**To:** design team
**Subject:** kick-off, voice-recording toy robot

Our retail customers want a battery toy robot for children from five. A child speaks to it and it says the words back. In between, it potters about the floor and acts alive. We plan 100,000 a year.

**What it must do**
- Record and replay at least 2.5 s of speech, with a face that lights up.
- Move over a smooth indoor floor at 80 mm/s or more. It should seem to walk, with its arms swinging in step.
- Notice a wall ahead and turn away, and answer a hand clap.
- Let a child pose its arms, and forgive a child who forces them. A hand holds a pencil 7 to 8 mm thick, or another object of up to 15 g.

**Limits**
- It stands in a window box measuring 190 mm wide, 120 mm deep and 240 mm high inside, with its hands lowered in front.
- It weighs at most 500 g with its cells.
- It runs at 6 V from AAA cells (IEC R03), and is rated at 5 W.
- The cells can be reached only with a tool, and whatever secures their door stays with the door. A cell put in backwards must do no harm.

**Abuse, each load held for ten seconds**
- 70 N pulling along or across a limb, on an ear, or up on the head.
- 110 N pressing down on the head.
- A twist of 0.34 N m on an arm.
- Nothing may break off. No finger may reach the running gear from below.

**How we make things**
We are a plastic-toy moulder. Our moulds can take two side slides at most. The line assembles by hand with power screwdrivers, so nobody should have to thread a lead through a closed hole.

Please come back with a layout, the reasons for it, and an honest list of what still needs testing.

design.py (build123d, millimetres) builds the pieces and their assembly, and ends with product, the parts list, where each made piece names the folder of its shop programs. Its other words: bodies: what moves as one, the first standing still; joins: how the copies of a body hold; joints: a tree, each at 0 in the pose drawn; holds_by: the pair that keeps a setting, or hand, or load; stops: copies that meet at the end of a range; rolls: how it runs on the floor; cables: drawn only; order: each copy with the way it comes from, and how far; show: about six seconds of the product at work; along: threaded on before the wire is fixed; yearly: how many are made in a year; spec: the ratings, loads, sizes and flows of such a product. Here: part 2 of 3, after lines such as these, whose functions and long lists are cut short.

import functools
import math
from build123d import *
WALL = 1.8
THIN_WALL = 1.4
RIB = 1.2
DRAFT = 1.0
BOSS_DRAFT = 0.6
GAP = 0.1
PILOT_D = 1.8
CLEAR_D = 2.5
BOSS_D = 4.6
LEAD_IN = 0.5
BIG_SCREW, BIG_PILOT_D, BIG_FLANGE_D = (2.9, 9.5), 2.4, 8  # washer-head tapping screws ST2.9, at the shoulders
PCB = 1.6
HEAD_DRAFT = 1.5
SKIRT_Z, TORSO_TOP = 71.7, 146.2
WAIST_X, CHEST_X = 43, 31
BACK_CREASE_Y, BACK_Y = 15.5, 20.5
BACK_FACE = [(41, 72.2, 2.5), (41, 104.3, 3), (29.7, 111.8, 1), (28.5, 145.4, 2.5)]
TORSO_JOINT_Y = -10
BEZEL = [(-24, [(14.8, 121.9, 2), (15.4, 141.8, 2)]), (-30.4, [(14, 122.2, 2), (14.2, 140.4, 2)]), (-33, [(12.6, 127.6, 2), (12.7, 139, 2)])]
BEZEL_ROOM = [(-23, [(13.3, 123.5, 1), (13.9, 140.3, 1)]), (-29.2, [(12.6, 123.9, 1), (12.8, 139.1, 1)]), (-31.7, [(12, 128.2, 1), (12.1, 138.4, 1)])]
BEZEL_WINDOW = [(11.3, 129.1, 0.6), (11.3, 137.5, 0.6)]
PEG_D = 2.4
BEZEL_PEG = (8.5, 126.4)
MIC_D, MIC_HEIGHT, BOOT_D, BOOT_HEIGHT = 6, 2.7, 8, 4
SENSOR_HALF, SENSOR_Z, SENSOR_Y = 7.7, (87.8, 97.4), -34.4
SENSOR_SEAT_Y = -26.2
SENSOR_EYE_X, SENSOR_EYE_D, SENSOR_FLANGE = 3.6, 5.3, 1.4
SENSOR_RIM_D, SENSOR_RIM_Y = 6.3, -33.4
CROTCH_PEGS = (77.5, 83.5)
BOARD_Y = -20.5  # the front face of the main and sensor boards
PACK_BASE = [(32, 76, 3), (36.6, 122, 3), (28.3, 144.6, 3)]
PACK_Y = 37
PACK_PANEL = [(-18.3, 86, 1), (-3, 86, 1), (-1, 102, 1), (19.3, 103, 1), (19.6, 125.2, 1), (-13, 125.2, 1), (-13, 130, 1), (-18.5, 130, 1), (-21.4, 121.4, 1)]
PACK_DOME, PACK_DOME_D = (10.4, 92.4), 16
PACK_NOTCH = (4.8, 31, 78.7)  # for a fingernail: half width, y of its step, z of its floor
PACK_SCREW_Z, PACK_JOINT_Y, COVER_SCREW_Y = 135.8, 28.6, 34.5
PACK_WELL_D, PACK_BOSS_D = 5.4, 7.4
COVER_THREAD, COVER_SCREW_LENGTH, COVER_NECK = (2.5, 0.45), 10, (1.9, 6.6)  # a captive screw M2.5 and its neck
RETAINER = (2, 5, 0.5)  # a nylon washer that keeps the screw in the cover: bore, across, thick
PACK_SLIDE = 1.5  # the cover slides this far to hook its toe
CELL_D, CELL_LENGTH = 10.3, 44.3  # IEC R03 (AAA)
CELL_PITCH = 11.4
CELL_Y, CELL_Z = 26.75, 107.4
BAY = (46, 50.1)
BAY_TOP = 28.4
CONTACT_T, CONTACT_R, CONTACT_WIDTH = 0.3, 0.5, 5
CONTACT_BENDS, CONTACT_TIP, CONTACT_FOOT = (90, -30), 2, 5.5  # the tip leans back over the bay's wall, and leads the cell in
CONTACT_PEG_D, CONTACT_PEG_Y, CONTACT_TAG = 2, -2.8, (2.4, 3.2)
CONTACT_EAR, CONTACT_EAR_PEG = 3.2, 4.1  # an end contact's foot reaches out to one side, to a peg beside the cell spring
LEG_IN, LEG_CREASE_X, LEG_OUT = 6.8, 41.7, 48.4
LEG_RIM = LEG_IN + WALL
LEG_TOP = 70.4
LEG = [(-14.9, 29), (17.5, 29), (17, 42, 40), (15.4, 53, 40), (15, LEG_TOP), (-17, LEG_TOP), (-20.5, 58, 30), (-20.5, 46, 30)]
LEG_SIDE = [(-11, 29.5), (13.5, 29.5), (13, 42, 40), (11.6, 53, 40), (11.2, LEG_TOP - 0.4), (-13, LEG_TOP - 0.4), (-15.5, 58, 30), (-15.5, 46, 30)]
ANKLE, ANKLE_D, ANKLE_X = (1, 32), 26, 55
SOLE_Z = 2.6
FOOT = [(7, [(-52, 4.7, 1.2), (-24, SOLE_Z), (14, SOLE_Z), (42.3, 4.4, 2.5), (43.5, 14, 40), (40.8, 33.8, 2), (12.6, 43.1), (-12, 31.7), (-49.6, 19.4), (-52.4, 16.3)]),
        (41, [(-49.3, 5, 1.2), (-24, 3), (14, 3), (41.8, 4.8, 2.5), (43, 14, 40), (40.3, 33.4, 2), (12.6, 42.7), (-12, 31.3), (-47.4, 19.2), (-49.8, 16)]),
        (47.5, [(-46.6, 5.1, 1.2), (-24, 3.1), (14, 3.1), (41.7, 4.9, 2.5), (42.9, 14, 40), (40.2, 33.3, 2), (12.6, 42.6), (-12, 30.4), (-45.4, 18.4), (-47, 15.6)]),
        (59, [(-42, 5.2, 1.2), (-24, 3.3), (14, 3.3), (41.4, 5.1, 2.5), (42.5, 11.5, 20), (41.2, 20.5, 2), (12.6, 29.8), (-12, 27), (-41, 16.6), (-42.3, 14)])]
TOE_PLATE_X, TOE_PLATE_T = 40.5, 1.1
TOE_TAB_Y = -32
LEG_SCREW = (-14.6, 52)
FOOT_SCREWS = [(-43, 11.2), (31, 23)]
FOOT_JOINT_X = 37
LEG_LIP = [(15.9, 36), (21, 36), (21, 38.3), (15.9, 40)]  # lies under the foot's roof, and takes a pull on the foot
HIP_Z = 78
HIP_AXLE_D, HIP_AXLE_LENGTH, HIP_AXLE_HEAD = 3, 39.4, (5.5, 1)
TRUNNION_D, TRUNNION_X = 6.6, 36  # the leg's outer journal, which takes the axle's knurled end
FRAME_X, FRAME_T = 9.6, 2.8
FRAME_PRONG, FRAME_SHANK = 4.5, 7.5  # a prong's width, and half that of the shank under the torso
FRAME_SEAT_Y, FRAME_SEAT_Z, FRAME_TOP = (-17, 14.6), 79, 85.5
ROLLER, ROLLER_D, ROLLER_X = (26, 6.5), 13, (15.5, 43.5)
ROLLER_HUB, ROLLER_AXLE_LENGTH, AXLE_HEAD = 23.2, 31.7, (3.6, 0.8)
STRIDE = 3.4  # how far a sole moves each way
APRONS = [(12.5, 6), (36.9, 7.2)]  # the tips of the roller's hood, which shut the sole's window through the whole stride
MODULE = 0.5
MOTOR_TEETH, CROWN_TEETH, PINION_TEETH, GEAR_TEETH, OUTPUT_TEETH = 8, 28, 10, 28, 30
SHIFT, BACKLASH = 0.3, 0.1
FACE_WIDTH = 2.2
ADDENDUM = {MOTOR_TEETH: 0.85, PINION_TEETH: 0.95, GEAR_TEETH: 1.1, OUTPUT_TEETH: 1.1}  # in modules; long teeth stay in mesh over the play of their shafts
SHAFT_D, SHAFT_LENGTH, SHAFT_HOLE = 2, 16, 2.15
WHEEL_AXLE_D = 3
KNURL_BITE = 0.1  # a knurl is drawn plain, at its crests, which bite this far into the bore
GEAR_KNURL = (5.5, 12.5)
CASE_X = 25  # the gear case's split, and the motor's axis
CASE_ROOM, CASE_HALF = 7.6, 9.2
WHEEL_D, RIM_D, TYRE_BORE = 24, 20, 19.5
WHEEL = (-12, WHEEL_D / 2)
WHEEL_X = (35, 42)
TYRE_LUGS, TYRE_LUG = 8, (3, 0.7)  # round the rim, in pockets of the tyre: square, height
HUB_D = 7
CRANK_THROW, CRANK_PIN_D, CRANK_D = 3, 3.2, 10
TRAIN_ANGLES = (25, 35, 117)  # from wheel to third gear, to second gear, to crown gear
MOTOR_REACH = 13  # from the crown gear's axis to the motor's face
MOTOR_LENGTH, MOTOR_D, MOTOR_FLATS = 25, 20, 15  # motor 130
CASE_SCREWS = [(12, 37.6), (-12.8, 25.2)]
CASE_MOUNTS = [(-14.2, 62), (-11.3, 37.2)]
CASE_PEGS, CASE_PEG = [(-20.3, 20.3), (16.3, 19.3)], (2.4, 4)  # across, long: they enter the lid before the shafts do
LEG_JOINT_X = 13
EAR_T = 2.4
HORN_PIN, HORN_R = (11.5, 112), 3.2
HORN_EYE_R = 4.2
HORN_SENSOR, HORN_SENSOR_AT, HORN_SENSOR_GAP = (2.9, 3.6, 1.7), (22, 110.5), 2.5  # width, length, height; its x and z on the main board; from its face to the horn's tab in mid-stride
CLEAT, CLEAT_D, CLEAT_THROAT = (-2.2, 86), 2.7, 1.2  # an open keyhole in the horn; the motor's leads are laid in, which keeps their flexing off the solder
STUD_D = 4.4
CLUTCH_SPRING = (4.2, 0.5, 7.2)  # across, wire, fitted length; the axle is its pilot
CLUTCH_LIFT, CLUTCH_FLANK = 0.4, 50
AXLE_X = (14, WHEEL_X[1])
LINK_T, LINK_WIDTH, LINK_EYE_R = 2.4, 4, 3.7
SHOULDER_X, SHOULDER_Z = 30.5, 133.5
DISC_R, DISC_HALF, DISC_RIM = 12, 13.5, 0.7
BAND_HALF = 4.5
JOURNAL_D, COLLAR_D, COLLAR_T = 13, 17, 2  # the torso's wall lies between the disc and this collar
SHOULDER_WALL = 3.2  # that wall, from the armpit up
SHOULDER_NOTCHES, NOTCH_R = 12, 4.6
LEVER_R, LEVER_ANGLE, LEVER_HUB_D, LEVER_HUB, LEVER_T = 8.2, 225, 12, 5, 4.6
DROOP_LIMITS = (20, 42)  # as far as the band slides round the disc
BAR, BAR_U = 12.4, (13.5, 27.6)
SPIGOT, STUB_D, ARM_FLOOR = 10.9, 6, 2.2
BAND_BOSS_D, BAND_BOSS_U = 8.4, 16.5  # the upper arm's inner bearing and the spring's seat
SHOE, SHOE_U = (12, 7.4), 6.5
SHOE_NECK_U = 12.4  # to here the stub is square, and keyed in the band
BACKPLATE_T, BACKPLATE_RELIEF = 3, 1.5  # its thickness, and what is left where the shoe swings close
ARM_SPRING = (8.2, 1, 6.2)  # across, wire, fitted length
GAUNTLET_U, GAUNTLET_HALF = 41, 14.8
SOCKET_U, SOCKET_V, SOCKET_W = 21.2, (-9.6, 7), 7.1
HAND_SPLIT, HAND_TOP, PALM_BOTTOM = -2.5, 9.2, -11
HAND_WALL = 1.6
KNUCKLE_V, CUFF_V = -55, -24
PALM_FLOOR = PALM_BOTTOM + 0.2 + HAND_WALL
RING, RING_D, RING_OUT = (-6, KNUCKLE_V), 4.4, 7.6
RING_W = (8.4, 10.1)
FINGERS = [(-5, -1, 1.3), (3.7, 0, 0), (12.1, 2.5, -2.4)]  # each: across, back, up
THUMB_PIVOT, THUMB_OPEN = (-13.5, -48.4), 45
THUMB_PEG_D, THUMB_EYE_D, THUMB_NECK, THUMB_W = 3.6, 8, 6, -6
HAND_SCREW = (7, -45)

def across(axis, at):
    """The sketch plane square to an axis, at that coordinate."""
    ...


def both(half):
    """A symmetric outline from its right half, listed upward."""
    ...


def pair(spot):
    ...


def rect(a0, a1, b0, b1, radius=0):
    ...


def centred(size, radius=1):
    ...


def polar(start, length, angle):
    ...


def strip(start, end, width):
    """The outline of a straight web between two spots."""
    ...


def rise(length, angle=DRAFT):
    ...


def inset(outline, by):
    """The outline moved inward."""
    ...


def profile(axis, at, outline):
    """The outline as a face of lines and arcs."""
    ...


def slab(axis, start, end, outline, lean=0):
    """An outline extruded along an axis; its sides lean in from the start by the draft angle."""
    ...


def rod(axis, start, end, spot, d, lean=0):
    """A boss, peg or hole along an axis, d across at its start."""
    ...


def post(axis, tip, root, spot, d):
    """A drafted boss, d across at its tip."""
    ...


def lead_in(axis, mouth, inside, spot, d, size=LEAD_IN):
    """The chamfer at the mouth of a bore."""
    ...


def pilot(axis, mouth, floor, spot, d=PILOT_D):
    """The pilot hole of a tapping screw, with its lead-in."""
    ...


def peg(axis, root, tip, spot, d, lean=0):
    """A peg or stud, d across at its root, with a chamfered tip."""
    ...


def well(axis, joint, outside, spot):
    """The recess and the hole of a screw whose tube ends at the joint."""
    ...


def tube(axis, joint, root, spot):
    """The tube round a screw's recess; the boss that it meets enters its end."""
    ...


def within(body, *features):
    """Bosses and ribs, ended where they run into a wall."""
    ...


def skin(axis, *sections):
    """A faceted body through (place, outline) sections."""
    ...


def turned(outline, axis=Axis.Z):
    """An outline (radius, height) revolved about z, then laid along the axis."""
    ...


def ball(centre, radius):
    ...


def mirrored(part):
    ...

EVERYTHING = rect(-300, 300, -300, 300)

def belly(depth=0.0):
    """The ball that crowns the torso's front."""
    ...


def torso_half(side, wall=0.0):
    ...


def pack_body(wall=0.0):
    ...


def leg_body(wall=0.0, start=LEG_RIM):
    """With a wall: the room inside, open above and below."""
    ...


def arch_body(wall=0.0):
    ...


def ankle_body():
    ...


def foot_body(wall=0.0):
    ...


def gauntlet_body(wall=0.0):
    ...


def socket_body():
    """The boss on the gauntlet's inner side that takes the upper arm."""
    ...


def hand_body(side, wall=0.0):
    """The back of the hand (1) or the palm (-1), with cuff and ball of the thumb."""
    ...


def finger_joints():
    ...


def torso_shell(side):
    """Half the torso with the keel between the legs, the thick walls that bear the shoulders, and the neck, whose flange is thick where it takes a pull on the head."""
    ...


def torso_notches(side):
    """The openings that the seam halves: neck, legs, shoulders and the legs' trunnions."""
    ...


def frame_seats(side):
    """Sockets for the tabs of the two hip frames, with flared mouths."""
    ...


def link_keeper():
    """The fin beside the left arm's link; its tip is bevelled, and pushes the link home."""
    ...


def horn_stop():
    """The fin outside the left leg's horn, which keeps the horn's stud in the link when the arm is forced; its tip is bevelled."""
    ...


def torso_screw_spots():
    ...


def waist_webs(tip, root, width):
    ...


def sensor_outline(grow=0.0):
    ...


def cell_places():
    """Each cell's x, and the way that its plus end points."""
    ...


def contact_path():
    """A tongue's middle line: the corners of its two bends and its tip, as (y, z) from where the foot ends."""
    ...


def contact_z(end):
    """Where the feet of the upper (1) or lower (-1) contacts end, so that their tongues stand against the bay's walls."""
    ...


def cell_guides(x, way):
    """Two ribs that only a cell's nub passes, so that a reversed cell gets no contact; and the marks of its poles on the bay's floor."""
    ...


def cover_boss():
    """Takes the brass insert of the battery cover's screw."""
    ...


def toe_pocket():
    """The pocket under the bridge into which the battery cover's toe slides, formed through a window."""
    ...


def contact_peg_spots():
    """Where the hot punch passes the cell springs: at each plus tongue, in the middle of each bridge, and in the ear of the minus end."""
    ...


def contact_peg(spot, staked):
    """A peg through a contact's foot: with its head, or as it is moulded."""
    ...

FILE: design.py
def make_torso_back(staked=True):
    width, length = BAY
    bay = rect(-width / 2, width / 2, CELL_Z - length / 2, CELL_Z + length / 2, 0.6)
    with BuildPart() as part:
        add(torso_shell(1))
        add(within(torso_half(1, WALL / 2), *waist_webs(1, 25, 4.4), *frame_seats(1)))
        add([tube("y", TORSO_JOINT_Y, BACK_Y - 1, spot) for spot in torso_screw_spots()])
        # The cell bay: walls, partitions, two rests, and the contacts' pegs
        add(slab("y", BAY_TOP, BACK_Y, inset(bay, -THIN_WALL), -DRAFT) - slab("y", BACK_Y, BAY_TOP, bay, -BOSS_DRAFT))
        add([slab("y", CELL_Y - 2, BACK_Y, rect(x - THIN_WALL / 2, x + THIN_WALL / 2, CELL_Z - 15, CELL_Z + 15), -BOSS_DRAFT) for x in (-CELL_PITCH, 0, CELL_PITCH)])
        add([slab("y", BACK_Y, CELL_Y - CELL_D / 2, rect(-width / 2 - 0.5, width / 2 + 0.5, z - RIB / 2, z + RIB / 2)) for z in (CELL_Z - 10, CELL_Z + 10)])
        add([contact_peg(spot, staked) for spot in contact_peg_spots()])
        add([guide for x, way in cell_places() for guide in cell_guides(x, way)])
        boss, insert_hole = cover_boss()
        add([boss, link_keeper(), mirrored(link_keeper()), horn_stop(), mirrored(horn_stop())])
        add(slab("y", BACK_Y - 1, BACK_Y + 3, rect(-18.5, 18.5, BACK_FACE[0][1] + 0.5, PACK_BASE[0][1] - 0.2), DRAFT))
        add([*torso_notches(1), toe_pocket(), *insert_hole], mode=Mode.SUBTRACT)
        add([well("y", TORSO_JOINT_Y, BACK_Y + 0.1, spot) for spot in torso_screw_spots()], mode=Mode.SUBTRACT)
        tag_z = contact_z(-1) + CONTACT_FOOT
        add([slab("y", BACK_Y + 0.1, BACK_Y - WALL - 0.1, rect(x - 1.6, x + 1.6, tag_z - 0.1, tag_z + 2)) for x in (-1.5 * CELL_PITCH, 1.5 * CELL_PITCH)], mode=Mode.SUBTRACT)
    return part.part


def cover_well():
    return post("y", COVER_SCREW_Y, PACK_Y + 2, (0, PACK_SCREW_Z), PACK_WELL_D)


def make_battery_cover():
    """Its screw stays in it: undone, the thread rises in the tube until it is 0.6 clear of the boss, and meets the retaining washer."""
    bottom, dome_r, spot = PACK_BASE[0][1], 17, (0, PACK_SCREW_Z)
    half, step, floor = PACK_NOTCH
    with BuildPart() as part:
        add(pack_body())
        fillet(part.faces().sort_by(Axis.Y)[-1].edges(), 1)
        add(slab("y", PACK_Y, PACK_Y + 0.8, PACK_PANEL, 15))
        add(slab("y", PACK_Y, PACK_Y + 1.4, rect(-11.9, 11.9, 126.2, 129, 1.2), 12))
        add(ball((PACK_DOME[0], PACK_Y - math.sqrt(dome_r ** 2 - PACK_DOME_D ** 2 / 4), PACK_DOME[1]), dome_r) & slab("y", PACK_Y, PACK_Y + 5, EVERYTHING))
        add(pack_body(WALL), mode=Mode.SUBTRACT)
        ribs = [slab("y", CELL_Y + CELL_D / 2 + GAP, PACK_Y, rect(-21, 21, z - 0.55, z + 0.55), -DRAFT) for z in (CELL_Z - 10, CELL_Z + 12)]
        ribs += [slab("y", BACK_Y + 0.3, PACK_Y, rect(x - 0.55, x + 0.55, 104, 145), -BOSS_DRAFT) for x in (-27.6, 27.6)]
        add(within(pack_body(WALL / 2), *ribs, post("y", PACK_JOINT_Y, PACK_Y, spot, PACK_BOSS_D)))
        add(slab("y", BACK_Y + GAP / 2, BACK_Y + 1.5, rect(-6, 6, bottom - PACK_SLIDE, bottom + 1, 0.5)))
        add([cover_well(), rod("y", PACK_JOINT_Y, PACK_Y, spot, COVER_THREAD[0] + 2 * GAP), post("y", COVER_SCREW_Y - THIN_WALL, PACK_JOINT_Y, spot, RETAINER[1] - GAP)], mode=Mode.SUBTRACT)
        add(slab("y", step, PACK_Y, rect(-half, half, bottom, floor), -DRAFT), mode=Mode.SUBTRACT)
        add(slab("y", PACK_Y - WALL - 0.5, PACK_Y + 1, rect(14.3, 20.3, 127, 128.2)), mode=Mode.SUBTRACT)
    return part.part


def bezel_room():
    return skin("y", *((y, both(half)) for y, half in BEZEL_ROOM))


def make_chest_bezel():
    with BuildPart() as part:
        add(skin("y", *((y, both(half)) for y, half in BEZEL)))
        add([bezel_room(), belly(-0.02), slab("y", -31, -34, both(BEZEL_WINDOW))], mode=Mode.SUBTRACT)
        add(within(bezel_room(), *(post("y", -26.4, -33, spot, PEG_D - 0.05) for spot in pair(BEZEL_PEG))))
    return part.part


def make_chest_insert():
    seat, front = BEZEL_ROOM[-1][0], BEZEL[-1][0]
    with BuildPart() as part:
        add(slab("y", seat, seat + 1.1, inset(both(BEZEL_WINDOW), -0.55)))
        add(slab("y", seat, front - 0.2, inset(both(BEZEL_WINDOW), GAP / 2), DRAFT))
        add([rod("z", BEZEL_WINDOW[0][1] + 1.2, BEZEL_WINDOW[1][1] - 1.2, (way * (4.6 + 1.4 * k), front - 0.4), 1) for way in (1, -1) for k in range(5)], mode=Mode.SUBTRACT)
    return part.part


def sensor_eyes():
    return pair((SENSOR_EYE_X, sum(SENSOR_Z) / 2))


def make_sensor_block():
    with BuildPart() as part:
        add(slab("y", SENSOR_SEAT_Y, SENSOR_Y - 1, sensor_outline(), BOSS_DRAFT) & rod("z", 80, 100, (0, SENSOR_Y + 35), 70))
        add(slab("y", SENSOR_SEAT_Y, SENSOR_SEAT_Y + RIB, sensor_outline(SENSOR_FLANGE)))
        add(slab("y", SENSOR_SEAT_Y + RIB, BOARD_Y, sensor_outline(0.2), BOSS_DRAFT))
        for spot in sensor_eyes():
            add([rod("y", BOARD_Y, SENSOR_SEAT_Y, spot, 6.05, BOSS_DRAFT), rod("y", SENSOR_SEAT_Y, SENSOR_Y - 1, spot, SENSOR_EYE_D, BOSS_DRAFT)], mode=Mode.SUBTRACT)
            add(rod("y", SENSOR_RIM_Y, SENSOR_Y - 1, spot, SENSOR_RIM_D), mode=Mode.SUBTRACT)
    return part.part


def crotch_body(wall=0.0):
    bottom, top = SKIRT_Z + 0.9, SENSOR_Z[0] - 2 * GAP
    side = [(SENSOR_Y + 1.6, bottom - 0.5, 3.5), (-20, bottom - 0.5), (-20, top + 2), (SENSOR_Y, top + 2), (SENSOR_Y + 0.1, 80, 30)]
    return slab("y", -23, -36, inset(rect(-SENSOR_HALF - GAP, SENSOR_HALF + GAP, bottom, top, 1), wall), DRAFT) & slab("x", -10, 10, inset(side, wall))


def make_crotch_plate():
    with BuildPart() as part:
        add(crotch_body())
        add([crotch_body(THIN_WALL), belly(-0.02)], mode=Mode.SUBTRACT)
        add([post("y", -24.2, SENSOR_Y + 1.2, (0, z), PEG_D - 0.1) for z in CROTCH_PEGS])
    return part.part


def make_microphone_boot():
    with BuildPart() as part:
        r, grip = BOOT_D / 2, 0.945 * MIC_D / 2
        add(turned([(1.2, 0), (r - 0.3, 0), (r, 0.3), (r, BOOT_HEIGHT), (grip, BOOT_HEIGHT), (grip, 1), (1.2, 1)]))
    return part.part


def contact_tongue(x):
    knee, crest, tip = contact_path()
    first, second = CONTACT_BENDS
    middle, t = CONTACT_R + CONTACT_T / 2, CONTACT_T / 2
    line = [(-1, t), (*knee, middle), (*crest, middle), tip]
    under = [(-1, 0), *inset(line, -t)[1:3], polar(tip, t, first + second - 90)]
    over = [(-1, CONTACT_T), *inset(line, t)[1:3], polar(tip, t, first + second + 90)]
    return slab("x", x - CONTACT_WIDTH / 2, x + CONTACT_WIDTH / 2, under + over[::-1])


def contact_strip(tongues, peg, ear=0):
    """A foot with a hole under each tongue, and one more for the peg that stands beside a spring."""
    half = max(tongues) + CONTACT_WIDTH / 2
    with BuildPart() as part:
        add(slab("z", 0, CONTACT_T, rect(-half, half + ear, -CONTACT_FOOT, -1)))
        add([contact_tongue(x) for x in tongues])
        with Locations(*((x, CONTACT_PEG_Y) for x in (*tongues, peg))):
            Hole((CONTACT_PEG_D + GAP) / 2)
    return part.part


def make_contact_bridge():
    return contact_strip((-CELL_PITCH / 2, CELL_PITCH / 2), 0)


def make_contact_end():
    width, length = CONTACT_TAG
    y, r, t = -CONTACT_FOOT, CONTACT_R, CONTACT_T
    with BuildPart() as part:
        add(contact_strip((0,), CONTACT_EAR_PEG, CONTACT_EAR))
        add(slab("x", -width / 2, width / 2, [(y + 0.5, t), (y - r - t, t, r + t), (y - r - t, -r - length), (y - r, -r - length), (y - r, 0, r), (y + 0.5, 0)]))
    return part.part


def roller_hood():
    """Arches over the heel roller; an apron before it and one behind lie just above the sole's window, and keep fingers out."""
    root, end, y = FRAME_X + FRAME_T, ROLLER_X[1] + LEAD_IN, ROLLER[0]
    room_d, thick = ROLLER_D + 0.9, WALL + GAP
    spans = [(*sorted((tip, y)), under) for tip, under in APRONS]
    with BuildPart() as part:
        for y0, y1, under in spans:
            add(slab("x", root, end, rect(y0, y1, under, under + thick), BOSS_DRAFT))
        add(rod("x", root, end, ROLLER, room_d + 2 * thick, BOSS_DRAFT) & slab("x", root, end, [*((tip, under + LEAD_IN) for tip, under in APRONS), (y, 30)]))
        add(rod("x", root, end, ROLLER, room_d, -BOSS_DRAFT), mode=Mode.SUBTRACT)
    return part.part


def frame_lead_in():
    return lead_in("x", FRAME_X, CASE_X, (0, HIP_Z), HIP_AXLE_D + GAP)


@functools.cache
def make_left_hip_frame():
    """Carries the hip axle; its fork reaches down to the crank pin, and its tail holds the heel roller and its hood."""
    front, back = FRAME_SEAT_Y
    y, slot, low, high = WHEEL[0], CRANK_PIN_D / 2 + GAP, SKIRT_Z + 2.6, FRAME_TOP
    tab_low, tab_high, face = FRAME_SEAT_Z - 3.9, FRAME_SEAT_Z + 3.9, FRAME_X + FRAME_T
    wide, (fore, aft) = slot + FRAME_PRONG, APRONS
    fork = [(y - wide, 7, 1), (y - slot, 7, 0.8), (y - slot, 19, 1.6), (y + slot, 19, 1.6), (y + slot, 7, 0.8), (y + wide, 7, 1), (y + wide, 18.5, 4)]
    tail = [(fore[0], 10.5), fore, (ROLLER[0] - 3.5, fore[1]), (ROLLER[0] - 2, ROLLER[1] - 3, 1.5), (ROLLER[0] + 2, ROLLER[1] - 3, 1.5), (ROLLER[0] + 4, aft[1]), aft, (aft[0], 10), (ROLLER[0] + 6, 15.5, 5), (5, 26, 8)]
    rear = [(FRAME_SHANK, low, 2), (back - GAP, low), (back - GAP, tab_low), (back + 3, tab_low, 1.2), (back + 3, tab_high, 1.2), (back - GAP, tab_high), (back - GAP, high, 1)]
    ahead = [(front + GAP, high, 1), (front + GAP, tab_high), (front - 4, tab_high, 1.2), (front - 4, tab_low, 1.2), (front + GAP, tab_low), (front + GAP, low), (-FRAME_SHANK, low, 2), (-5.5, 42, 30), (-7.5, 29, 8), (y - wide, 22.5, 4)]
    boss_end = (sum(ROLLER_X) - ROLLER_HUB) / 2 - 2 * GAP
    with BuildPart() as part:
        add([slab("x", FRAME_X, face, fork + tail + rear + ahead), post("x", boss_end, face, ROLLER, BOSS_D), roller_hood()])
        add(slab("x", face, face + 3, rect(front + 1.5, back - 1.5, high - 2, high), BOSS_DRAFT))
        add([rod("x", FRAME_X, face, (0, HIP_Z), HIP_AXLE_D + GAP), frame_lead_in(), rod("x", FRAME_X, boss_end, ROLLER, SHAFT_D - KNURL_BITE)], mode=Mode.SUBTRACT)
    return part.part


def make_right_hip_frame():
    return mirrored(make_left_hip_frame())


def pin(d, length):
    with BuildPart() as part:
        Cylinder(d / 2, length, align=(Align.CENTER, Align.CENTER, Align.MIN))
        chamfer(part.edges().filter_by(GeomType.CIRCLE), d / 10)
    return part.part


def headed_pin(d, length, head):
    """Its head stands on z = 0, and its shank points down."""
    r, point, (across_d, height) = d / 2, d / 10, head
    return turned([(0, -length), (r - point, -length), (r, point - length), (r, 0), (across_d / 2, 0), (across_d / 2, height, 0.3), (0, height)])


def make_hip_axle():
    """Passes the leg's cover, the hip frame and the horn; its diamond-knurled end is pressed to the floor of the trunnion's bore, so that its head ties the leg to the frame."""
    return headed_pin(HIP_AXLE_D, HIP_AXLE_LENGTH, HIP_AXLE_HEAD)


# ---------------------------------------------------------------- Legs and feet

def ankle_room():
    return rod("x", LEG_OUT - WALL - 0.5, ANKLE_X - WALL - 0.4, ANKLE, ANKLE_D - 2 * WALL, 2)


@functools.cache
def make_left_leg():
    root, thrust = CASE_X + EAR_T + 0.5, WAIST_X + 3 * GAP
    with BuildPart() as part:
        add([leg_body(), arch_body(), ankle_body(), slab("x", LEG_RIM, LEG_CREASE_X - 1.7, LEG_LIP, 0.7)])
        add([leg_body(WALL), arch_body(WALL), ankle_room()], mode=Mode.SUBTRACT)
        # The posts of the gear case are tied to the shin, and to each other by a web that carries a fall on the wheel
        webs = [slab("x", root, LEG_OUT, strip(spot, (-22, spot[1]), 2.8), -BOSS_DRAFT) for spot in CASE_MOUNTS] + [slab("x", root, ANKLE_X, strip(*CASE_MOUNTS, RIB), -BOSS_DRAFT)]
        add(within(leg_body(WALL / 2) + (ankle_body() & slab("x", LEG_OUT - WALL, ANKLE_X - WALL, EVERYTHING)), *webs, *(post("x", CASE_X + EAR_T, ANKLE_X, spot, BOSS_D) for spot in CASE_MOUNTS)))
        # The trunnion, and two ribs that stiffen the arch and bear on the torso's side
        add(post("x", TRUNNION_X, LEG_OUT - 1, (0, HIP_Z), TRUNNION_D))
        add([slab("x", thrust, LEG_OUT - 1, strip(*ends, RIB), -BOSS_DRAFT) for ends in (((0, HIP_Z), (0, LEG_TOP - 14)), ((-7, HIP_Z), (6, HIP_Z)))])
        add([pilot("x", CASE_X + EAR_T, LEG_OUT - WALL - 0.6, spot) for spot in CASE_MOUNTS], mode=Mode.SUBTRACT)
        bore = HIP_AXLE_D - KNURL_BITE
        add([rod("x", TRUNNION_X, LEG_IN + HIP_AXLE_LENGTH, (0, HIP_Z), bore), lead_in("x", TRUNNION_X, LEG_OUT, (0, HIP_Z), bore)], mode=Mode.SUBTRACT)
    return part.part


def make_right_leg():
    return mirrored(make_left_leg())


def sole_gaps():
    """Where wheel and roller come through the sole: y from, y to, and how far across."""
    return [(WHEEL[0] - 10.8, WHEEL[0] + 10.8, WHEEL_X[1] + 1.2), (ROLLER[0] - ROLLER_D / 2 - STRIDE - 0.3, ROLLER[0] + ROLLER_D / 2 + STRIDE, ROLLER_X[1] + 1.1)]


def foot_notches():
    """The openings that run out at the foot's open side: leg, wheel, roller and the toe plate's tab."""
    deep = lambda outline: [outline[0], *((y, z - 3) for y, z, _ in outline[:2]), *outline[1:]]
    leg = skin("x", (LEG_IN - 1, deep(inset(LEG, -2 * GAP))), (LEG_CREASE_X, deep(inset(LEG, 0.25))), (LEG_OUT + GAP, deep(inset(LEG_SIDE, -1.5 * GAP))))
    (w0, w1, wheel_end), (r0, r1, roller_end) = sole_gaps()
    # The edges of the roller's window are bevelled outside, so that they lift a fingertip off and don't nip it
    window = [(r0 - 4.8, 1), (r1 + 6.6, 1), (r1 + 0.4, 5.2), (r1 + 0.4, 7.5), (r0 - 0.4, 7.5), (r0 - 0.4, 3.9)]
    gaps = [slab("x", LEG_IN - 1, wheel_end, rect(w0 - 0.4, w1 + 0.4, 1, 6), BOSS_DRAFT), slab("x", LEG_IN - 1, roller_end, window, BOSS_DRAFT)]
    tab = slab("x", LEG_IN - 1, 20, rect(TOE_TAB_Y - 1.1, TOE_TAB_Y + 1.1, 21, 27), BOSS_DRAFT)
    return [leg, *gaps, tab]


@functools.cache
def make_left_foot():
    with BuildPart() as part:
        add(foot_body())
        add(foot_body(WALL), mode=Mode.SUBTRACT)
        add(within(foot_body(WALL / 2), *(post("x", FOOT_JOINT_X, 60, spot, BOSS_D) for spot in FOOT_SCREWS)))
        add([*foot_notches(), rod("x", LEG_CREASE_X - 2, 62, ANKLE, ANKLE_D + 4 * GAP)], mode=Mode.SUBTRACT)
        add([pilot("x", FOOT_JOINT_X, end, spot) for spot, end in zip(FOOT_SCREWS, (47, 50))], mode=Mode.SUBTRACT)
    return part.part


def make_right_foot():
    return mirrored(make_left_foot())


@functools.cache
def make_left_toe_plate():
    with BuildPart() as part:
        add(foot_body(-TOE_PLATE_T) & slab("z", FOOT[0][1][-1][1] + 0.2, 40, rect(FOOT[0][0] + 0.05, TOE_PLATE_X, -60, LEG[0][0] - 1.5)))
        add(foot_body(-0.02), mode=Mode.SUBTRACT)
        add(slab("z", 22, 30, rect(10, 19.7, TOE_TAB_Y - 0.75, TOE_TAB_Y + 0.75), -BOSS_DRAFT) & foot_body(-TOE_PLATE_T / 2))
    return part.part


def make_right_toe_plate():
    return mirrored(make_left_toe_plate())


def cover_screws():
    """Each screw of a leg's cover, with the x at which its boss ends."""
    return [(LEG_SCREW, LEG_JOINT_X), *((spot, FOOT_JOINT_X) for spot in FOOT_SCREWS)]


@functools.cache
def make_left_leg_cover():
    with BuildPart() as part:
        with BuildSketch(across("x", LEG_IN)):
            for y0, y1, _ in sole_gaps():
                add(profile("z", 0, rect(y0, y1, 0, 8)))
            add(profile("z", 0, inset(FOOT[0][1], GAP)), mode=Mode.INTERSECT)
            for outline in (LEG, inset(FOOT[0][1], WALL + 2 * GAP), rect(-5.5, 5.5, LEG_TOP - 1, HIP_Z + 5.5, 5)):
                add(profile("z", 0, outline))
        extrude(amount=WALL)
        add(slab("x", LEG_RIM, CASE_X - CASE_HALF - 1, rect(sole_gaps()[0][0] + 0.1, sole_gaps()[0][1] - 0.1, SOLE_Z + 0.2, SOLE_Z + WALL), BOSS_DRAFT))
        add(slab("x", LEG_RIM, FRAME_X - 2 * GAP, rect(-5, 5, LEG_TOP - 8.4, HIP_Z + 5, 4.5)))
        add([tube("x", joint, LEG_RIM, spot) for spot, joint in cover_screws()])
        # Two lips that stand inside the leg's front and back
        add([slab("x", LEG_RIM, LEG_RIM + 2, rect(y, y + RIB, z, z + 6)) for y, z in ((LEG[6][0] + WALL + 0.9, 42.5), (LEG[3][0] - WALL - RIB - 0.4, 56))])
        add([well("x", joint, LEG_IN - 0.1, spot) for spot, joint in cover_screws()], mode=Mode.SUBTRACT)
        add(rod("x", LEG_IN - 1, FRAME_X, (0, HIP_Z), HIP_AXLE_D + GAP), mode=Mode.SUBTRACT)
    return part.part


def make_right_leg_cover():
    return mirrored(make_left_leg_cover())


def make_heel_roller():
    r, half, hub = ROLLER_D / 2, (ROLLER_X[1] - ROLLER_X[0]) / 2, 2.5
    lean = rise(half, 0.8)
    end = [(SHAFT_HOLE / 2, 3), (SHAFT_HOLE / 2 + 0.1, ROLLER_HUB / 2), (hub - lean, ROLLER_HUB / 2), (hub, 0.7), (r - THIN_WALL - lean, 0.7), (r - THIN_WALL, half), (r - lean, half, 0.4)]
    with BuildPart() as part:
        add(turned([*((p[0], -p[1], *p[2:]) for p in end), (r, 0), *reversed(end)]))
    return part.part


def make_roller_axle():
    """Knurled where it is pressed into the hip frame."""
    return headed_pin(SHAFT_D, ROLLER_AXLE_LENGTH, AXLE_HEAD)


# ---------------------------------------------------------------- Drive: gears are drawn with z toward the other leg, from the case's split

THIRD = polar(WHEEL, MODULE * (OUTPUT_TEETH + PINION_TEETH) / 2, TRAIN_ANGLES[0])
SECOND = polar(THIRD, MODULE * (GEAR_TEETH + PINION_TEETH) / 2, TRAIN_ANGLES[1])
CROWN = polar(SECOND, MODULE * (GEAR_TEETH + PINION_TEETH) / 2, TRAIN_ANGLES[2])
MOTOR_Z = CROWN[1] + MOTOR_REACH
CROWN_ROOT, CROWN_TIP, CROWN_RADII = -2.75, -1.8, (6.9, 7.5, 8.1)
CROWN_BACK = CROWN_ROOT - THIN_WALL
CASE_SEAT, LID_SEAT = GAP - CROWN_BACK, 5.6  # from the split to the faces of the shafts' seats
GEAR_STEP = 2.7  # from one gear's plane to the next
PINION_WIDTH = GEAR_STEP + 0.3
OUTPUT_Z = -CLUTCH_LIFT - 2 * GAP - FACE_WIDTH
LEVER_PIN = polar((0, SHOULDER_Z), LEVER_R, LEVER_ANGLE)


def half_tooth(teeth, shift, radius):
    """Half the angle that an involute tooth of 20 degrees spans at a radius, in radians."""
    pitch, pressure = MODULE * teeth / 2, math.radians(20)
    at = math.acos(min(pitch * math.cos(pressure) / radius, 1))
    thickness = MODULE * (math.pi / 2 + 2 * shift * math.tan(pressure)) - BACKLASH / 2
    return thickness / (2 * pitch) + math.tan(pressure) - pressure - math.tan(at) + at


def spur(teeth, start, end):
    """A spur gear; pinions are shifted outward and wheels inward by the same amount."""
    shift = SHIFT if teeth < 17 else -SHIFT
    pitch = MODULE * teeth / 2
    root, tip = pitch + MODULE * (shift - (1.35 if teeth == PINION_TEETH else 1.25)), pitch + MODULE * (shift + ADDENDUM[teeth])
    foot = max(root, pitch * math.cos(math.radians(20)))
    radii = (foot, (foot + tip) / 2, tip)
    with BuildPart() as part:
        with BuildSketch(across("z", start)):
            with BuildLine():
                for k in range(teeth):
                    flank = lambda way, radius, tooth=k: polar((0, 0), radius, 360 * tooth / teeth + way * math.degrees(half_tooth(teeth, shift, radius)))
                    for way in (-1, 1):
                        ThreePointArc(*(flank(way, radius) for radius in radii))
                        if foot > root:
                            Line(flank(way, root), flank(way, foot))
                    Line(flank(-1, tip), flank(1, tip))
                    Line(flank(1, root), flank(-1, root, k + 1))
            make_face()
        extrude(amount=end - start)
    return part.part


def crown_tooth():
    """A face gear's tooth: at each radius, the rack that rolls on the motor's pinion there."""
    sections = []
    for radius in CROWN_RADII:
        rolls = radius * MOTOR_TEETH / CROWN_TEETH
        slope = math.tan(math.acos(MODULE * MOTOR_TEETH / 2 * math.cos(math.radians(20)) / rolls))
        middle = rolls * (math.pi / MOTOR_TEETH - half_tooth(MOTOR_TEETH, SHIFT, rolls)) - BACKLASH / 2
        sections.append((radius, both([(middle + (-z - rolls) * slope, z) for z in (CROWN_ROOT, CROWN_TIP)])))
    return skin("x", *sections)


def gear_lead_in(face):
    """At the mouth of a gear's bore, where its shaft is pressed in."""
    return lead_in("z", face, 0, (0, 0), SHAFT_D, 0.3)


def make_crown_gear():
    """Its back and the end of its pinion run between two seats of the case, which set its mesh."""
    with BuildPart() as part:
        add(rod("z", CROWN_BACK, CROWN_ROOT, (0, 0), 2 * CROWN_RADII[-1] + 0.2))
        with PolarLocations(0, CROWN_TEETH):
            add(crown_tooth())
        add([post("z", GEAR_STEP - 0.2, CROWN_ROOT, (0, 0), 6.3), spur(PINION_TEETH, GEAR_STEP - 0.2, LID_SEAT - GAP)])
        Hole(SHAFT_D / 2)
        add(gear_lead_in(CROWN_BACK), mode=Mode.SUBTRACT)
    return part.part


def make_compound_gear():
    with BuildPart() as part:
        add([spur(PINION_TEETH, 0, PINION_WIDTH), spur(GEAR_TEETH, PINION_WIDTH, PINION_WIDTH + FACE_WIDTH)])
        Hole(SHAFT_D / 2)
        add(gear_lead_in(PINION_WIDTH + FACE_WIDTH), mode=Mode.SUBTRACT)
    return part.part


def clutch_ridges(face, inner, outer, count, grow=0.0):
    """V ridges under a face, or, grown, their grooves; a spring holds them in until an overload makes them ride out."""
    crest = 0.12 + grow
    ridge = slab("x", inner - grow, outer + 5 * grow, both([(crest, face - CLUTCH_LIFT - grow), (crest + rise(CLUTCH_LIFT, 90 - CLUTCH_FLANK), face)]))
    return [Rot(0, 0, 360 * k / count) * ridge for k in range(count)]


def wheel_clutch(grow=0.0):
    """Between output gear and wheel; it slips at about 0.045 N m, when the wheel is blocked."""
    return clutch_ridges(OUTPUT_Z, 1.9, HUB_D / 2, 6, grow)


def make_output_gear():
    with BuildPart() as part:
        add([spur(OUTPUT_TEETH, OUTPUT_Z, OUTPUT_Z + FACE_WIDTH), *wheel_clutch()])
        Hole((WHEEL_AXLE_D + 1.5 * GAP) / 2)
    return part.part


def tyre_lugs(play=0.0):
    """Round the middle of the rim: they drive the tyre, and keep it from creeping off either way."""
    (size, height), middle = TYRE_LUG, CASE_X - sum(WHEEL_X) / 2
    lug = slab("x", RIM_D / 2 - 1, RIM_D / 2 + height + play / 2, inset(rect(-size / 2, size / 2, middle - size / 2, middle + size / 2), -play))
    return [Rot(0, 0, 360 * k / TYRE_LUGS) * lug for k in range(TYRE_LUGS)]


def make_wheel():
    inner, outer, r, bore = CASE_X - WHEEL_X[0], CASE_X - WHEEL_X[1], RIM_D / 2, (WHEEL_AXLE_D - KNURL_BITE) / 2
    web, collar = outer + WALL, -CASE_HALF - 0.2
    with BuildPart() as part:
        add(turned([(bore, outer), (r - 0.05, outer, 0.5), (r, (inner + outer) / 2), (r - 0.05, inner, 0.5), (r - 1.4, inner), (r - 1.5, web), (4.35, web), (4.25, collar),
                    (HUB_D / 2, collar), (HUB_D / 2 - 0.1, OUTPUT_Z), (bore, OUTPUT_Z)]))
        add(tyre_lugs())
        add([*wheel_clutch(0.03), lead_in("z", OUTPUT_Z, outer, (0, 0), 2 * bore, 0.3)], mode=Mode.SUBTRACT)
    return part.part


def make_tyre():
    inner, outer, r = CASE_X - WHEEL_X[0], CASE_X - WHEEL_X[1], WHEEL_D / 2
    with BuildPart() as part:
        add(turned([(TYRE_BORE / 2, outer), (r, outer, 0.6), (r, inner, 0.6), (TYRE_BORE / 2, inner)]))
        add(tyre_lugs(GAP), mode=Mode.SUBTRACT)
    return part.part

def make_crank():
    face, seat, bore = CASE_HALF + 0.3, OUTPUT_Z + FACE_WIDTH + CLUTCH_SPRING[2], WHEEL_AXLE_D - KNURL_BITE
    with BuildPart() as part:
        add(rod("z", face, seat, (0, 0), HUB_D))
        add(rod("z", face, face + 2.5, (0, 0), CRANK_D))
        add(rod("z", face + 2.5, CASE_X - FRAME_X + 0.3, (CRANK_THROW, 0), CRANK_PIN_D, BOSS_DRAFT))
        chamfer(part.edges().sort_by(Axis.Z)[-1], 0.3)
        add([rod("z", seat, CASE_X - AXLE_X[0], (0, 0), bore), lead_in("z", seat, face, (0, 0), bore, 0.2)], mode=Mode.SUBTRACT)
    return part.part


def gear_shaft_outline():
    """Two plain journals, and between them the raised knurl that takes the gear."""
    r, crest, point, (start, end) = SHAFT_D / 2, (SHAFT_D + KNURL_BITE) / 2, SHAFT_D / 10, GEAR_KNURL
    return [(0, 0), (r - point, 0), (r, point), (r, start - point), (crest, start), (crest, end), (r, end + point), (r, SHAFT_LENGTH - point), (r - point, SHAFT_LENGTH), (0, SHAFT_LENGTH)]


def make_gear_shaft():
    return turned(gear_shaft_outline())


def make_wheel_axle():
    """Knurled where wheel and crank are pressed on: the wheel flush with its end, the crank to the floor of its bore."""
    return pin(WHEEL_AXLE_D, AXLE_X[1] - AXLE_X[0])


def case_body(way, wall):
    """The room for gears and motor in the outer (1) or inner (-1) half; with a wall, the case round it."""
    y, end = CROWN[0], CASE_X + way * (CASE_HALF if wall else CASE_ROOM)
    with BuildPart() as part:
        add([rod("x", CASE_X, end, centre, 2 * (radius + wall), BOSS_DRAFT) for centre, radius in ((WHEEL, 8.3), (THIRD, 7.9), (SECOND, 7.9), (CROWN, 8.7))])
        add(slab("x", CASE_X, end, rect(y - 4.5 - wall, y + 4.5 + wall, CROWN[1], MOTOR_Z - 1.6 + wall), BOSS_DRAFT))
        add(slab("x", CASE_X, end, inset(rect(y - MOTOR_D / 2, y + MOTOR_D / 2, MOTOR_Z, MOTOR_Z + MOTOR_LENGTH, 0.3), -GAP - wall), BOSS_DRAFT))
    return part.part


def case_notches():
    """Half seats for the motor's two bosses, and a slot for its tags."""
    end = MOTOR_Z + MOTOR_LENGTH
    return [rod("z", MOTOR_Z - 2.5, MOTOR_Z + 1, (CASE_X, CROWN[0]), 6.05), rod("z", end - 1, end + 3, (CASE_X, CROWN[0]), 10.1),
            slab("z", end - 1, end + 3, rect(CASE_X - 1.5, CASE_X + 1.5, CROWN[0] - 8.5, CROWN[0] + 8.5))]


def case_half(way, ears):
    """Half a gear case with ears for its screws, seats for three shafts and the bearing of the wheel's axle."""
    floor, seat = CASE_X + way * CASE_ROOM, CASE_X + (CASE_SEAT if way > 0 else -LID_SEAT)
    with BuildPart() as part:
        add(case_body(way, THIN_WALL))
        with BuildSketch(across("x", CASE_X)):
            for spot in ears:
                add(profile("z", 0, strip(spot, (CROWN[0], spot[1]) if spot[1] > CROWN[1] else THIRD, 5.4)))
                with Locations(spot):
                    Circle(2.8)
        extrude(amount=way * EAR_T)
        add([case_body(way, 0), *case_notches()], mode=Mode.SUBTRACT)
        add([rod("x", floor, seat, centre, 4.5, DRAFT) for centre in (THIRD, SECOND, CROWN)])
        for centre, end_play in ((THIRD, GAP), (SECOND, GAP), (CROWN, 3 * GAP)):
            add([rod("x", seat, CASE_X + way * (SHAFT_LENGTH / 2 + end_play), centre, SHAFT_HOLE + 0.02, BOSS_DRAFT), lead_in("x", seat, floor, centre, SHAFT_HOLE, 0.3 if way > 0 else LEAD_IN)], mode=Mode.SUBTRACT)
        add([rod("x", floor - way, floor + way * 3, WHEEL, HUB_D + 1.5 * GAP), *(rod("x", CASE_X, CASE_X + way * EAR_T, spot, CLEAR_D) for spot in CASE_MOUNTS)], mode=Mode.SUBTRACT)
    return part.part


@functools.cache
def make_left_gear_case():
    with BuildPart() as part:
        add(case_half(1, CASE_SCREWS + CASE_MOUNTS + CASE_PEGS))
        add([peg("x", CASE_X, CASE_X - CASE_PEG[1], spot, CASE_PEG[0], BOSS_DRAFT) for spot in CASE_PEGS])
        add([post("x", CASE_X + CASE_HALF, CASE_X + 1, spot, BOSS_D - 0.2) for spot in CASE_SCREWS])
        add([pilot("x", CASE_X, CASE_X + CASE_HALF - 1, spot) for spot in CASE_SCREWS], mode=Mode.SUBTRACT)
    return part.part


def make_right_gear_case():
    return mirrored(make_left_gear_case())


def horn_tab():
    """Reaches forward from the horn, and shows the sensor on the main board a pale face that comes and goes with each stride."""
    z, face = HORN_SENSOR_AT[1], BOARD_Y + PCB + HORN_SENSOR[2] + HORN_SENSOR_GAP
    outlines = rect(face, face + THIN_WALL, z - 2.5, z + 2.5), rect(face + 0.5, HORN_PIN[0] - 4, z - 2.3, z - 0.3)
    return [slab("x", CASE_X, LEVER_X, outline, BOSS_DRAFT) for outline in outlines]


@functools.cache
def make_left_gear_case_lid():
    """The inner half; its horn stands astride the motor, rises into the torso, bears on the hip axle and works the arm's link."""
    top, face, crotch = MOTOR_Z + MOTOR_LENGTH + 0.6, CASE_X - EAR_T, HIP_Z - HORN_EYE_R
    front, y = CROWN[0] - MOTOR_D / 2 - 0.8, CROWN[0] + MOTOR_D / 2 + THIN_WALL
    horn = [(y - 2.4, top), (y - 0.2, top), (y + 0.6, top + 8, 10), (HORN_PIN[0] + HORN_R, HORN_PIN[1] + HORN_R, 2.8), (HORN_PIN[0] - HORN_R, HORN_PIN[1] + HORN_R, 2.8),
            (front, top + 7, 5), (front, top), (front + 2.1, top), (front + 2.1, crotch, 1), (y - 2.4, crotch, 1)]
    ribs = [[(y - 2.4, top), (y - 0.4, top), (y + 0.2, top + 12), (y - 1.8, top + 12)], rect(front + GAP, front + 2, top, top + 6)]
    with BuildPart() as part:
        add(case_half(-1, CASE_SCREWS + CASE_MOUNTS + CASE_PEGS + [LEG_SCREW]))
        add([slab("x", CASE_X, face, horn), *(slab("x", CASE_X, CASE_X - 7, rib, BOSS_DRAFT) for rib in ribs), *horn_tab()])
        add([post("x", LEG_JOINT_X, CASE_X - 1, LEG_SCREW, BOSS_D), rod("x", face, LEVER_X, HORN_PIN, STUD_D + 1.4), peg("x", LEVER_X, LINK_X + 2 * GAP, HORN_PIN, STUD_D)])
        add([pilot("x", LEG_JOINT_X, CASE_X - 1.2, LEG_SCREW), rod("x", LINK_X, CASE_X, HORN_PIN, PILOT_D, BOSS_DRAFT)], mode=Mode.SUBTRACT)
        holes = [*((spot, CLEAR_D) for spot in CASE_SCREWS), *((spot, CASE_PEG[0] + GAP) for spot in CASE_PEGS), ((0, HIP_Z), HIP_AXLE_D + GAP), (CLEAT, CLEAT_D)]
        add([rod("x", CASE_X, face, spot, d) for spot, d in holes], mode=Mode.SUBTRACT)
        add([lead_in("x", face, CASE_X, (0, HIP_Z), HIP_AXLE_D + GAP), slab("x", CASE_X, face, strip(CLEAT, polar(CLEAT, 6, 155), CLEAT_THROAT))], mode=Mode.SUBTRACT)
    return part.part


def make_right_gear_case_lid():
    return mirrored(make_left_gear_case_lid())


# ---------------------------------------------------------------- Shoulders and arms

COLLAR_X = CHEST_X - SHOULDER_WALL - 2 * GAP  # the outer face of the collar on the disc's shaft
LEVER_SEAT = COLLAR_X - COLLAR_T
LEVER_X = LEVER_SEAT - LEVER_HUB
LEVER_WASHER_X = LEVER_SEAT - WALL - ARM_SPRING[2]
LINK_X = LEVER_X - 0.2 - LINK_T
LINK_LENGTH = math.dist(HORN_PIN, LEVER_PIN)
GROOVE_R = DISC_R - 1.5
HOLLOW_R = GROOVE_R - WALL


def make_arm_link():
    with BuildPart() as part:
        with BuildSketch():
            with Locations((LINK_LENGTH / 2, 0)):
                Rectangle(LINK_LENGTH, LINK_WIDTH)
            with Locations((0, 0), (LINK_LENGTH, 0)):
                Circle(LINK_EYE_R)
                Circle(STUD_D / 2 + GAP, mode=Mode.SUBTRACT)
        extrude(amount=LINK_T)
    return part.part


def shoulder_clutch(face, grow=0.0):
    """Between the shoulder's shaft and its lever; it clicks round at about 0.26 N m, before a forced arm can harm link or horn."""
    return clutch_ridges(face, STUB_D / 2 - GAP, NOTCH_R, SHOULDER_NOTCHES, grow)


def lever_pocket(grow=0.0):
    return post("z", LEVER_HUB - WALL, 0, (0, 0), ARM_SPRING[0] + 4 * GAP + grow)


def make_shoulder_lever():
    """z runs outward from its inner face; the pin lies on x."""
    with BuildPart() as part:
        add([rod("z", 0, LEVER_HUB, (0, 0), LEVER_HUB_D, BOSS_DRAFT), slab("z", 0, LEVER_T, strip((0, 0), (LEVER_R, 0), 3.4), BOSS_DRAFT), rod("z", 0, LEVER_T, (LEVER_R, 0), STUD_D + 1.6, BOSS_DRAFT)])
        add(peg("z", 0, -LINK_T, (LEVER_R, 0), STUD_D))
        add([lever_pocket(), rod("z", 0, LEVER_HUB, (0, 0), STUB_D + 3 * GAP), rod("z", -LINK_T, LEVER_T, (LEVER_R, 0), PILOT_D, BOSS_DRAFT)], mode=Mode.SUBTRACT)
        add([Rot(0, 0, -LEVER_ANGLE) * groove for groove in shoulder_clutch(LEVER_HUB, 0.03)], mode=Mode.SUBTRACT)
    return part.part


def disc_room(play=0.0):
    half = DISC_HALF - WALL - play
    return rod("y", -half - 1, half + 1, (0, 0), 2 * (HOLLOW_R - play)) & slab("x", 0, DISC_R, rect(-half, half, -20, 20), DRAFT)


def stub_slot():
    """The slot in the groove's floor; its ends stop the shoe's neck, the lower one with its whole face."""
    r, (least, most) = STUB_D / 2 + GAP, DROOP_LIMITS
    high = polar(polar((0, 0), math.sqrt(HOLLOW_R ** 2 - r ** 2), -least), r, 90 - least)[1]
    under = polar((0, 0), r, -90 - most)
    slot = slab("x", DISC_RIM + BACKPLATE_RELIEF, DISC_R, rect(-r - GAP, r + GAP, -DISC_R, high - 0.08, 1), -BOSS_DRAFT)
    return slot & slab("y", -DISC_HALF, DISC_HALF, [under, polar(under, 30, -most), (30, 30), (under[0], 30)])


def make_shoulder_disc():
    with BuildPart() as part:
        add(rod("y", -20, 20, (0, 0), 2 * DISC_R) & slab("x", DISC_RIM, DISC_R + 1, rect(-DISC_HALF, DISC_HALF, -20, 20), DRAFT))
        fillet(part.edges().filter_by(lambda e: e.center().X > DISC_RIM + 1 and abs(e.center().Y) > BAND_HALF), 1.2)
        add(slab("x", 0, DISC_R + 1, rect(-BAND_HALF - GAP, BAND_HALF + GAP, -20, 20), -DRAFT) - rod("y", -20, 20, (0, 0), 2 * GROOVE_R), mode=Mode.SUBTRACT)
        add([disc_room(), stub_slot()], mode=Mode.SUBTRACT)
    return part.part


def stub(root, end, d):
    """A stub along x for a spring. A washer-head screw reaches its pilot before the spring bears, draws the spring down, and is tightened on the stub's end."""
    return peg("x", root, end, (0, 0), d, BOSS_DRAFT)


def stub_pilot(end, floor):
    return pilot("x", end, floor, (0, 0), BIG_PILOT_D)


def journal_core(grow=0.0):
    return rod("x", DISC_RIM + BACKPLATE_T, COLLAR_X + LEAD_IN - SHOULDER_X, (0, 0), JOURNAL_D - 2 * WALL - 0.6 + grow, DRAFT)


def make_shoulder_shaft():
    """Closes the disc, turns in the torso's seam, and carries the lever on a stub; its collar and the disc's rim take a bent arm's moment to the torso's wall."""
    collar, seat, end = (x - SHOULDER_X for x in (COLLAR_X, LEVER_SEAT, LEVER_WASHER_X))
    r, side = COLLAR_D / 2, SHOE[0] / 2 + 2 * GAP
    with BuildPart() as part:
        add(disc_room(0.02) & slab("x", DISC_RIM, DISC_RIM + BACKPLATE_T, EVERYTHING))
        add(slab("x", DISC_RIM + BACKPLATE_RELIEF, DISC_RIM + BACKPLATE_T, rect(-side, side, -DISC_R, -6.1), -25), mode=Mode.SUBTRACT)
        add(turned([(0, seat), (r - 0.04, seat), (r, collar - 0.4), (r - 0.4, collar), (JOURNAL_D / 2, collar), (JOURNAL_D / 2, DISC_RIM), (0, DISC_RIM)], Axis.X))
        add([stub(seat, end, STUB_D + GAP), *(Rot(0, 90, 0) * ridge for ridge in shoulder_clutch(seat))])
        add([journal_core(), stub_pilot(end, DISC_RIM)], mode=Mode.SUBTRACT)
    return part.part


STUB_END = BAND_BOSS_U + ARM_SPRING[2] + ARM_FLOOR
SHOE_CORE_U = STUB_END - BIG_SCREW[1] - 1


def shoe_neck(play=0.0):
    size = STUB_D + 2 * (GAP + play)
    return slab("x", SHOE_U + 1, SHOE_NECK_U + 4 * play, centred((size, size), 1.2), BOSS_DRAFT)


def shoe_core(grow=0.0):
    return post("x", SHOE_CORE_U, SHOE_U, (0, 0), PILOT_D + grow)


def make_shoulder_shoe():
    """Of glass-filled nylon, since the whole arm hangs on it. It slides inside the disc; its stub passes through band and upper arm, and one spring between the two gives both their friction. x runs along the arm."""
    with BuildPart() as part:
        add(slab("x", SHOE_U, HOLLOW_R, centred(SHOE), DRAFT) & rod("y", -20, 20, (0, 0), 2 * HOLLOW_R))
        add([shoe_neck(), stub(SHOE_NECK_U, STUB_END, STUB_D)])
        add([stub_pilot(STUB_END, SHOE_CORE_U), shoe_core()], mode=Mode.SUBTRACT)
    return part.part


def band_hole():
    return post("x", SHOE_NECK_U, BAND_BOSS_U, (0, 0), STUB_D + 1.5 * GAP)


def make_shoulder_band():
    """Slides round the disc's groove, between the torso's side above and below. x runs along the arm."""
    inner, outer, lean = GROOVE_R, DISC_R + 0.25, rise(BAND_HALF, BOSS_DRAFT)
    reach = math.degrees(math.acos((DISC_RIM + 2 * GAP) / inner))
    with BuildPart() as part:
        add(turned([(inner + lean, -BAND_HALF), (outer - lean, -BAND_HALF, 0.4), (outer, 0), (outer - lean, BAND_HALF, 0.4), (inner + lean, BAND_HALF), (inner, 0)], Axis.Y))
        add(slab("y", -10, 10, [(0, 0), *(polar((0, 0), 30, angle) for angle in (DROOP_LIMITS[1] - reach, 30, DROOP_LIMITS[0] + reach))]), mode=Mode.INTERSECT)
        add(rod("x", inner + 0.3, BAND_BOSS_U, (0, 0), BAND_BOSS_D))
        # The collar on which the upper arm's root bears when the arm is bent
        add(rod("x", inner - 1, BAR_U[0] - 2 * GAP, (0, 0), BAR - 2 * GAP) - [rod("y", 0, way * BAR, (0, 0), 2 * DISC_R, -1.5) for way in (1, -1)])
        add([band_hole(), shoe_neck(GAP)], mode=Mode.SUBTRACT)
    return part.part


def arm_pocket(grow=0.0):
    return rod("x", BAR_U[0], STUB_END - ARM_FLOOR, (0, 0), BAND_BOSS_D + 2.5 * GAP + grow, BOSS_DRAFT)


def make_upper_arm():
    """Its floor turns between the spring and the flange of the screw, which gives its friction."""
    square = lambda size, radius: centred((size, size), radius)
    with BuildPart() as part:
        add(slab("x", SOCKET_U, BAR_U[0], square(BAR, 0.9), BOSS_DRAFT))
        add(slab("x", SOCKET_U, BAR_U[1], square(SPIGOT, 0.9), BOSS_DRAFT))
        add([slab("x", BAR_U[1], STUB_END, square(BIG_FLANGE_D + LEAD_IN, 1), BOSS_DRAFT), rod("x", BAR_U[0], BAR_U[1], (0, 0), STUB_D - GAP)], mode=Mode.SUBTRACT)
        add([arm_pocket(), lead_in("x", BAR_U[0], STUB_END, (0, 0), BAND_BOSS_D + 2.5 * GAP, 0.3)], mode=Mode.SUBTRACT)
    return part.part


def socket_hole():
    return slab("x", SOCKET_U - GAUNTLET_U, WALL + 0.8 - GAUNTLET_HALF, centred((SPIGOT + GAP, SPIGOT + GAP), 0.8), BOSS_DRAFT)


def make_gauntlet():
    with BuildPart() as part:
        add([gauntlet_body(), socket_body()])
        add([gauntlet_body(WALL), socket_hole()], mode=Mode.SUBTRACT)
    return part.part


def hand_shell(side):
    """Half the hand, open at the knuckles."""
    with BuildPart() as part:
        add(hand_body(side))
        add([hand_body(side, HAND_WALL), slab("z", HAND_SPLIT, side * 15, rect(-30, 30, -80, KNUCKLE_V), -BOSS_DRAFT)], mode=Mode.SUBTRACT)
    return part.part


def thumb_peg(grow=0.0):
    return post("z", PALM_BOTTOM + 0.4, 3.6, THUMB_PIVOT, THUMB_PEG_D + grow)


@functools.cache
def make_left_hand_back():
    with BuildPart() as part:
        add(hand_shell(1))
        add([post("z", HAND_SPLIT, HAND_TOP - 0.9, HAND_SCREW, BOSS_D), thumb_peg()])
        add(within(hand_body(1, HAND_WALL / 2), *(slab("z", HAND_SPLIT - GAP, 5, strip(polar(THUMB_PIVOT, 2.9, turn), polar(THUMB_PIVOT, -2.9, turn), 1), -BOSS_DRAFT) for turn in (45, 135))))
        # The seat of the fingers' ring, and the round-headed peg in it
        (u, v), (seat, top) = RING, RING_W
        add(within(hand_body(1, HAND_WALL / 2), slab("z", seat - HAND_WALL, seat - 2 * GAP, rect(u - 4.5, u + 4.5, v, v + 4.5))))
        add(rod("z", seat, top, RING, RING_OUT + 4 * GAP), mode=Mode.SUBTRACT)
        add(rod("z", seat - HAND_WALL, top + 0.8, RING, RING_D - GAP, DRAFT))
        fillet(part.edges().sort_by(Axis.Z)[-1], 1.4)
        add(pilot("z", HAND_SPLIT, HAND_TOP - HAND_WALL, HAND_SCREW), mode=Mode.SUBTRACT)
    return part.part


def make_right_hand_back():
    return mirrored(make_left_hand_back())


def thumb_gap():
    """The gap in the palm's wall through which the thumb swings."""
    near, far = polar(THUMB_PIVOT, THUMB_NECK / 2 + 1.3, 0), polar(THUMB_PIVOT, THUMB_NECK / 2 + 0.03, 180 - THUMB_OPEN)
    return slab("z", PALM_FLOOR, HAND_SPLIT + 1, [near, far, polar(far, 10, 270 - THUMB_OPEN), polar(near, 10, 270)], -BOSS_DRAFT)


@functools.cache
def make_left_palm():
    with BuildPart() as part:
        add(hand_shell(-1))
        add(tube("z", HAND_SPLIT, PALM_BOTTOM + 1, HAND_SCREW))
        add([well("z", HAND_SPLIT, PALM_BOTTOM - 0.1, HAND_SCREW), thumb_gap(), rod("z", PALM_BOTTOM, THUMB_W, THUMB_PIVOT, THUMB_PEG_D + GAP)], mode=Mode.SUBTRACT)
    return part.part


def make_right_palm():
    return mirrored(make_left_palm())


def ring_hole(top=15):
    return rod("z", RING_W[0] - HAND_WALL - 2.7, top, RING, RING_D)


@functools.cache
def make_left_fingers():
    back, (u, v) = KNUCKLE_V - 0.02, RING
    with BuildPart() as part:
        add(list(finger_joints()))
        split(bisect_by=across("y", back))
        for middle, shift, up in FINGERS:
            inside = [(back + 1, -12 + up), (back + 1, 8 + up), (-56.5 + shift, 6.4 + up), (-63 + shift, 0.5 + up), (-64 + shift, -4.5 + up), (-59.5 + shift, -10.5 + up)]
            add(slab("y", back, -70, rect(middle - 2, middle + 3.3, -8.7 + up, 6.2 + up, 1.5), HEAD_DRAFT) & slab("x", -20, 30, inside), mode=Mode.SUBTRACT)
        r = RING_OUT / 2
        tab = rect(u - r - 1, u + r + 1, RING_W[0] + 0.05, RING_W[1])
        add((slab("y", back, v + r + 1, tab, BOSS_DRAFT) + slab("y", back, v - r - 1, tab, BOSS_DRAFT)) & rod("z", 0, 15, RING, RING_OUT))
        add(ring_hole(), mode=Mode.SUBTRACT)
    return part.part


def make_right_fingers():
    return mirrored(make_left_fingers())
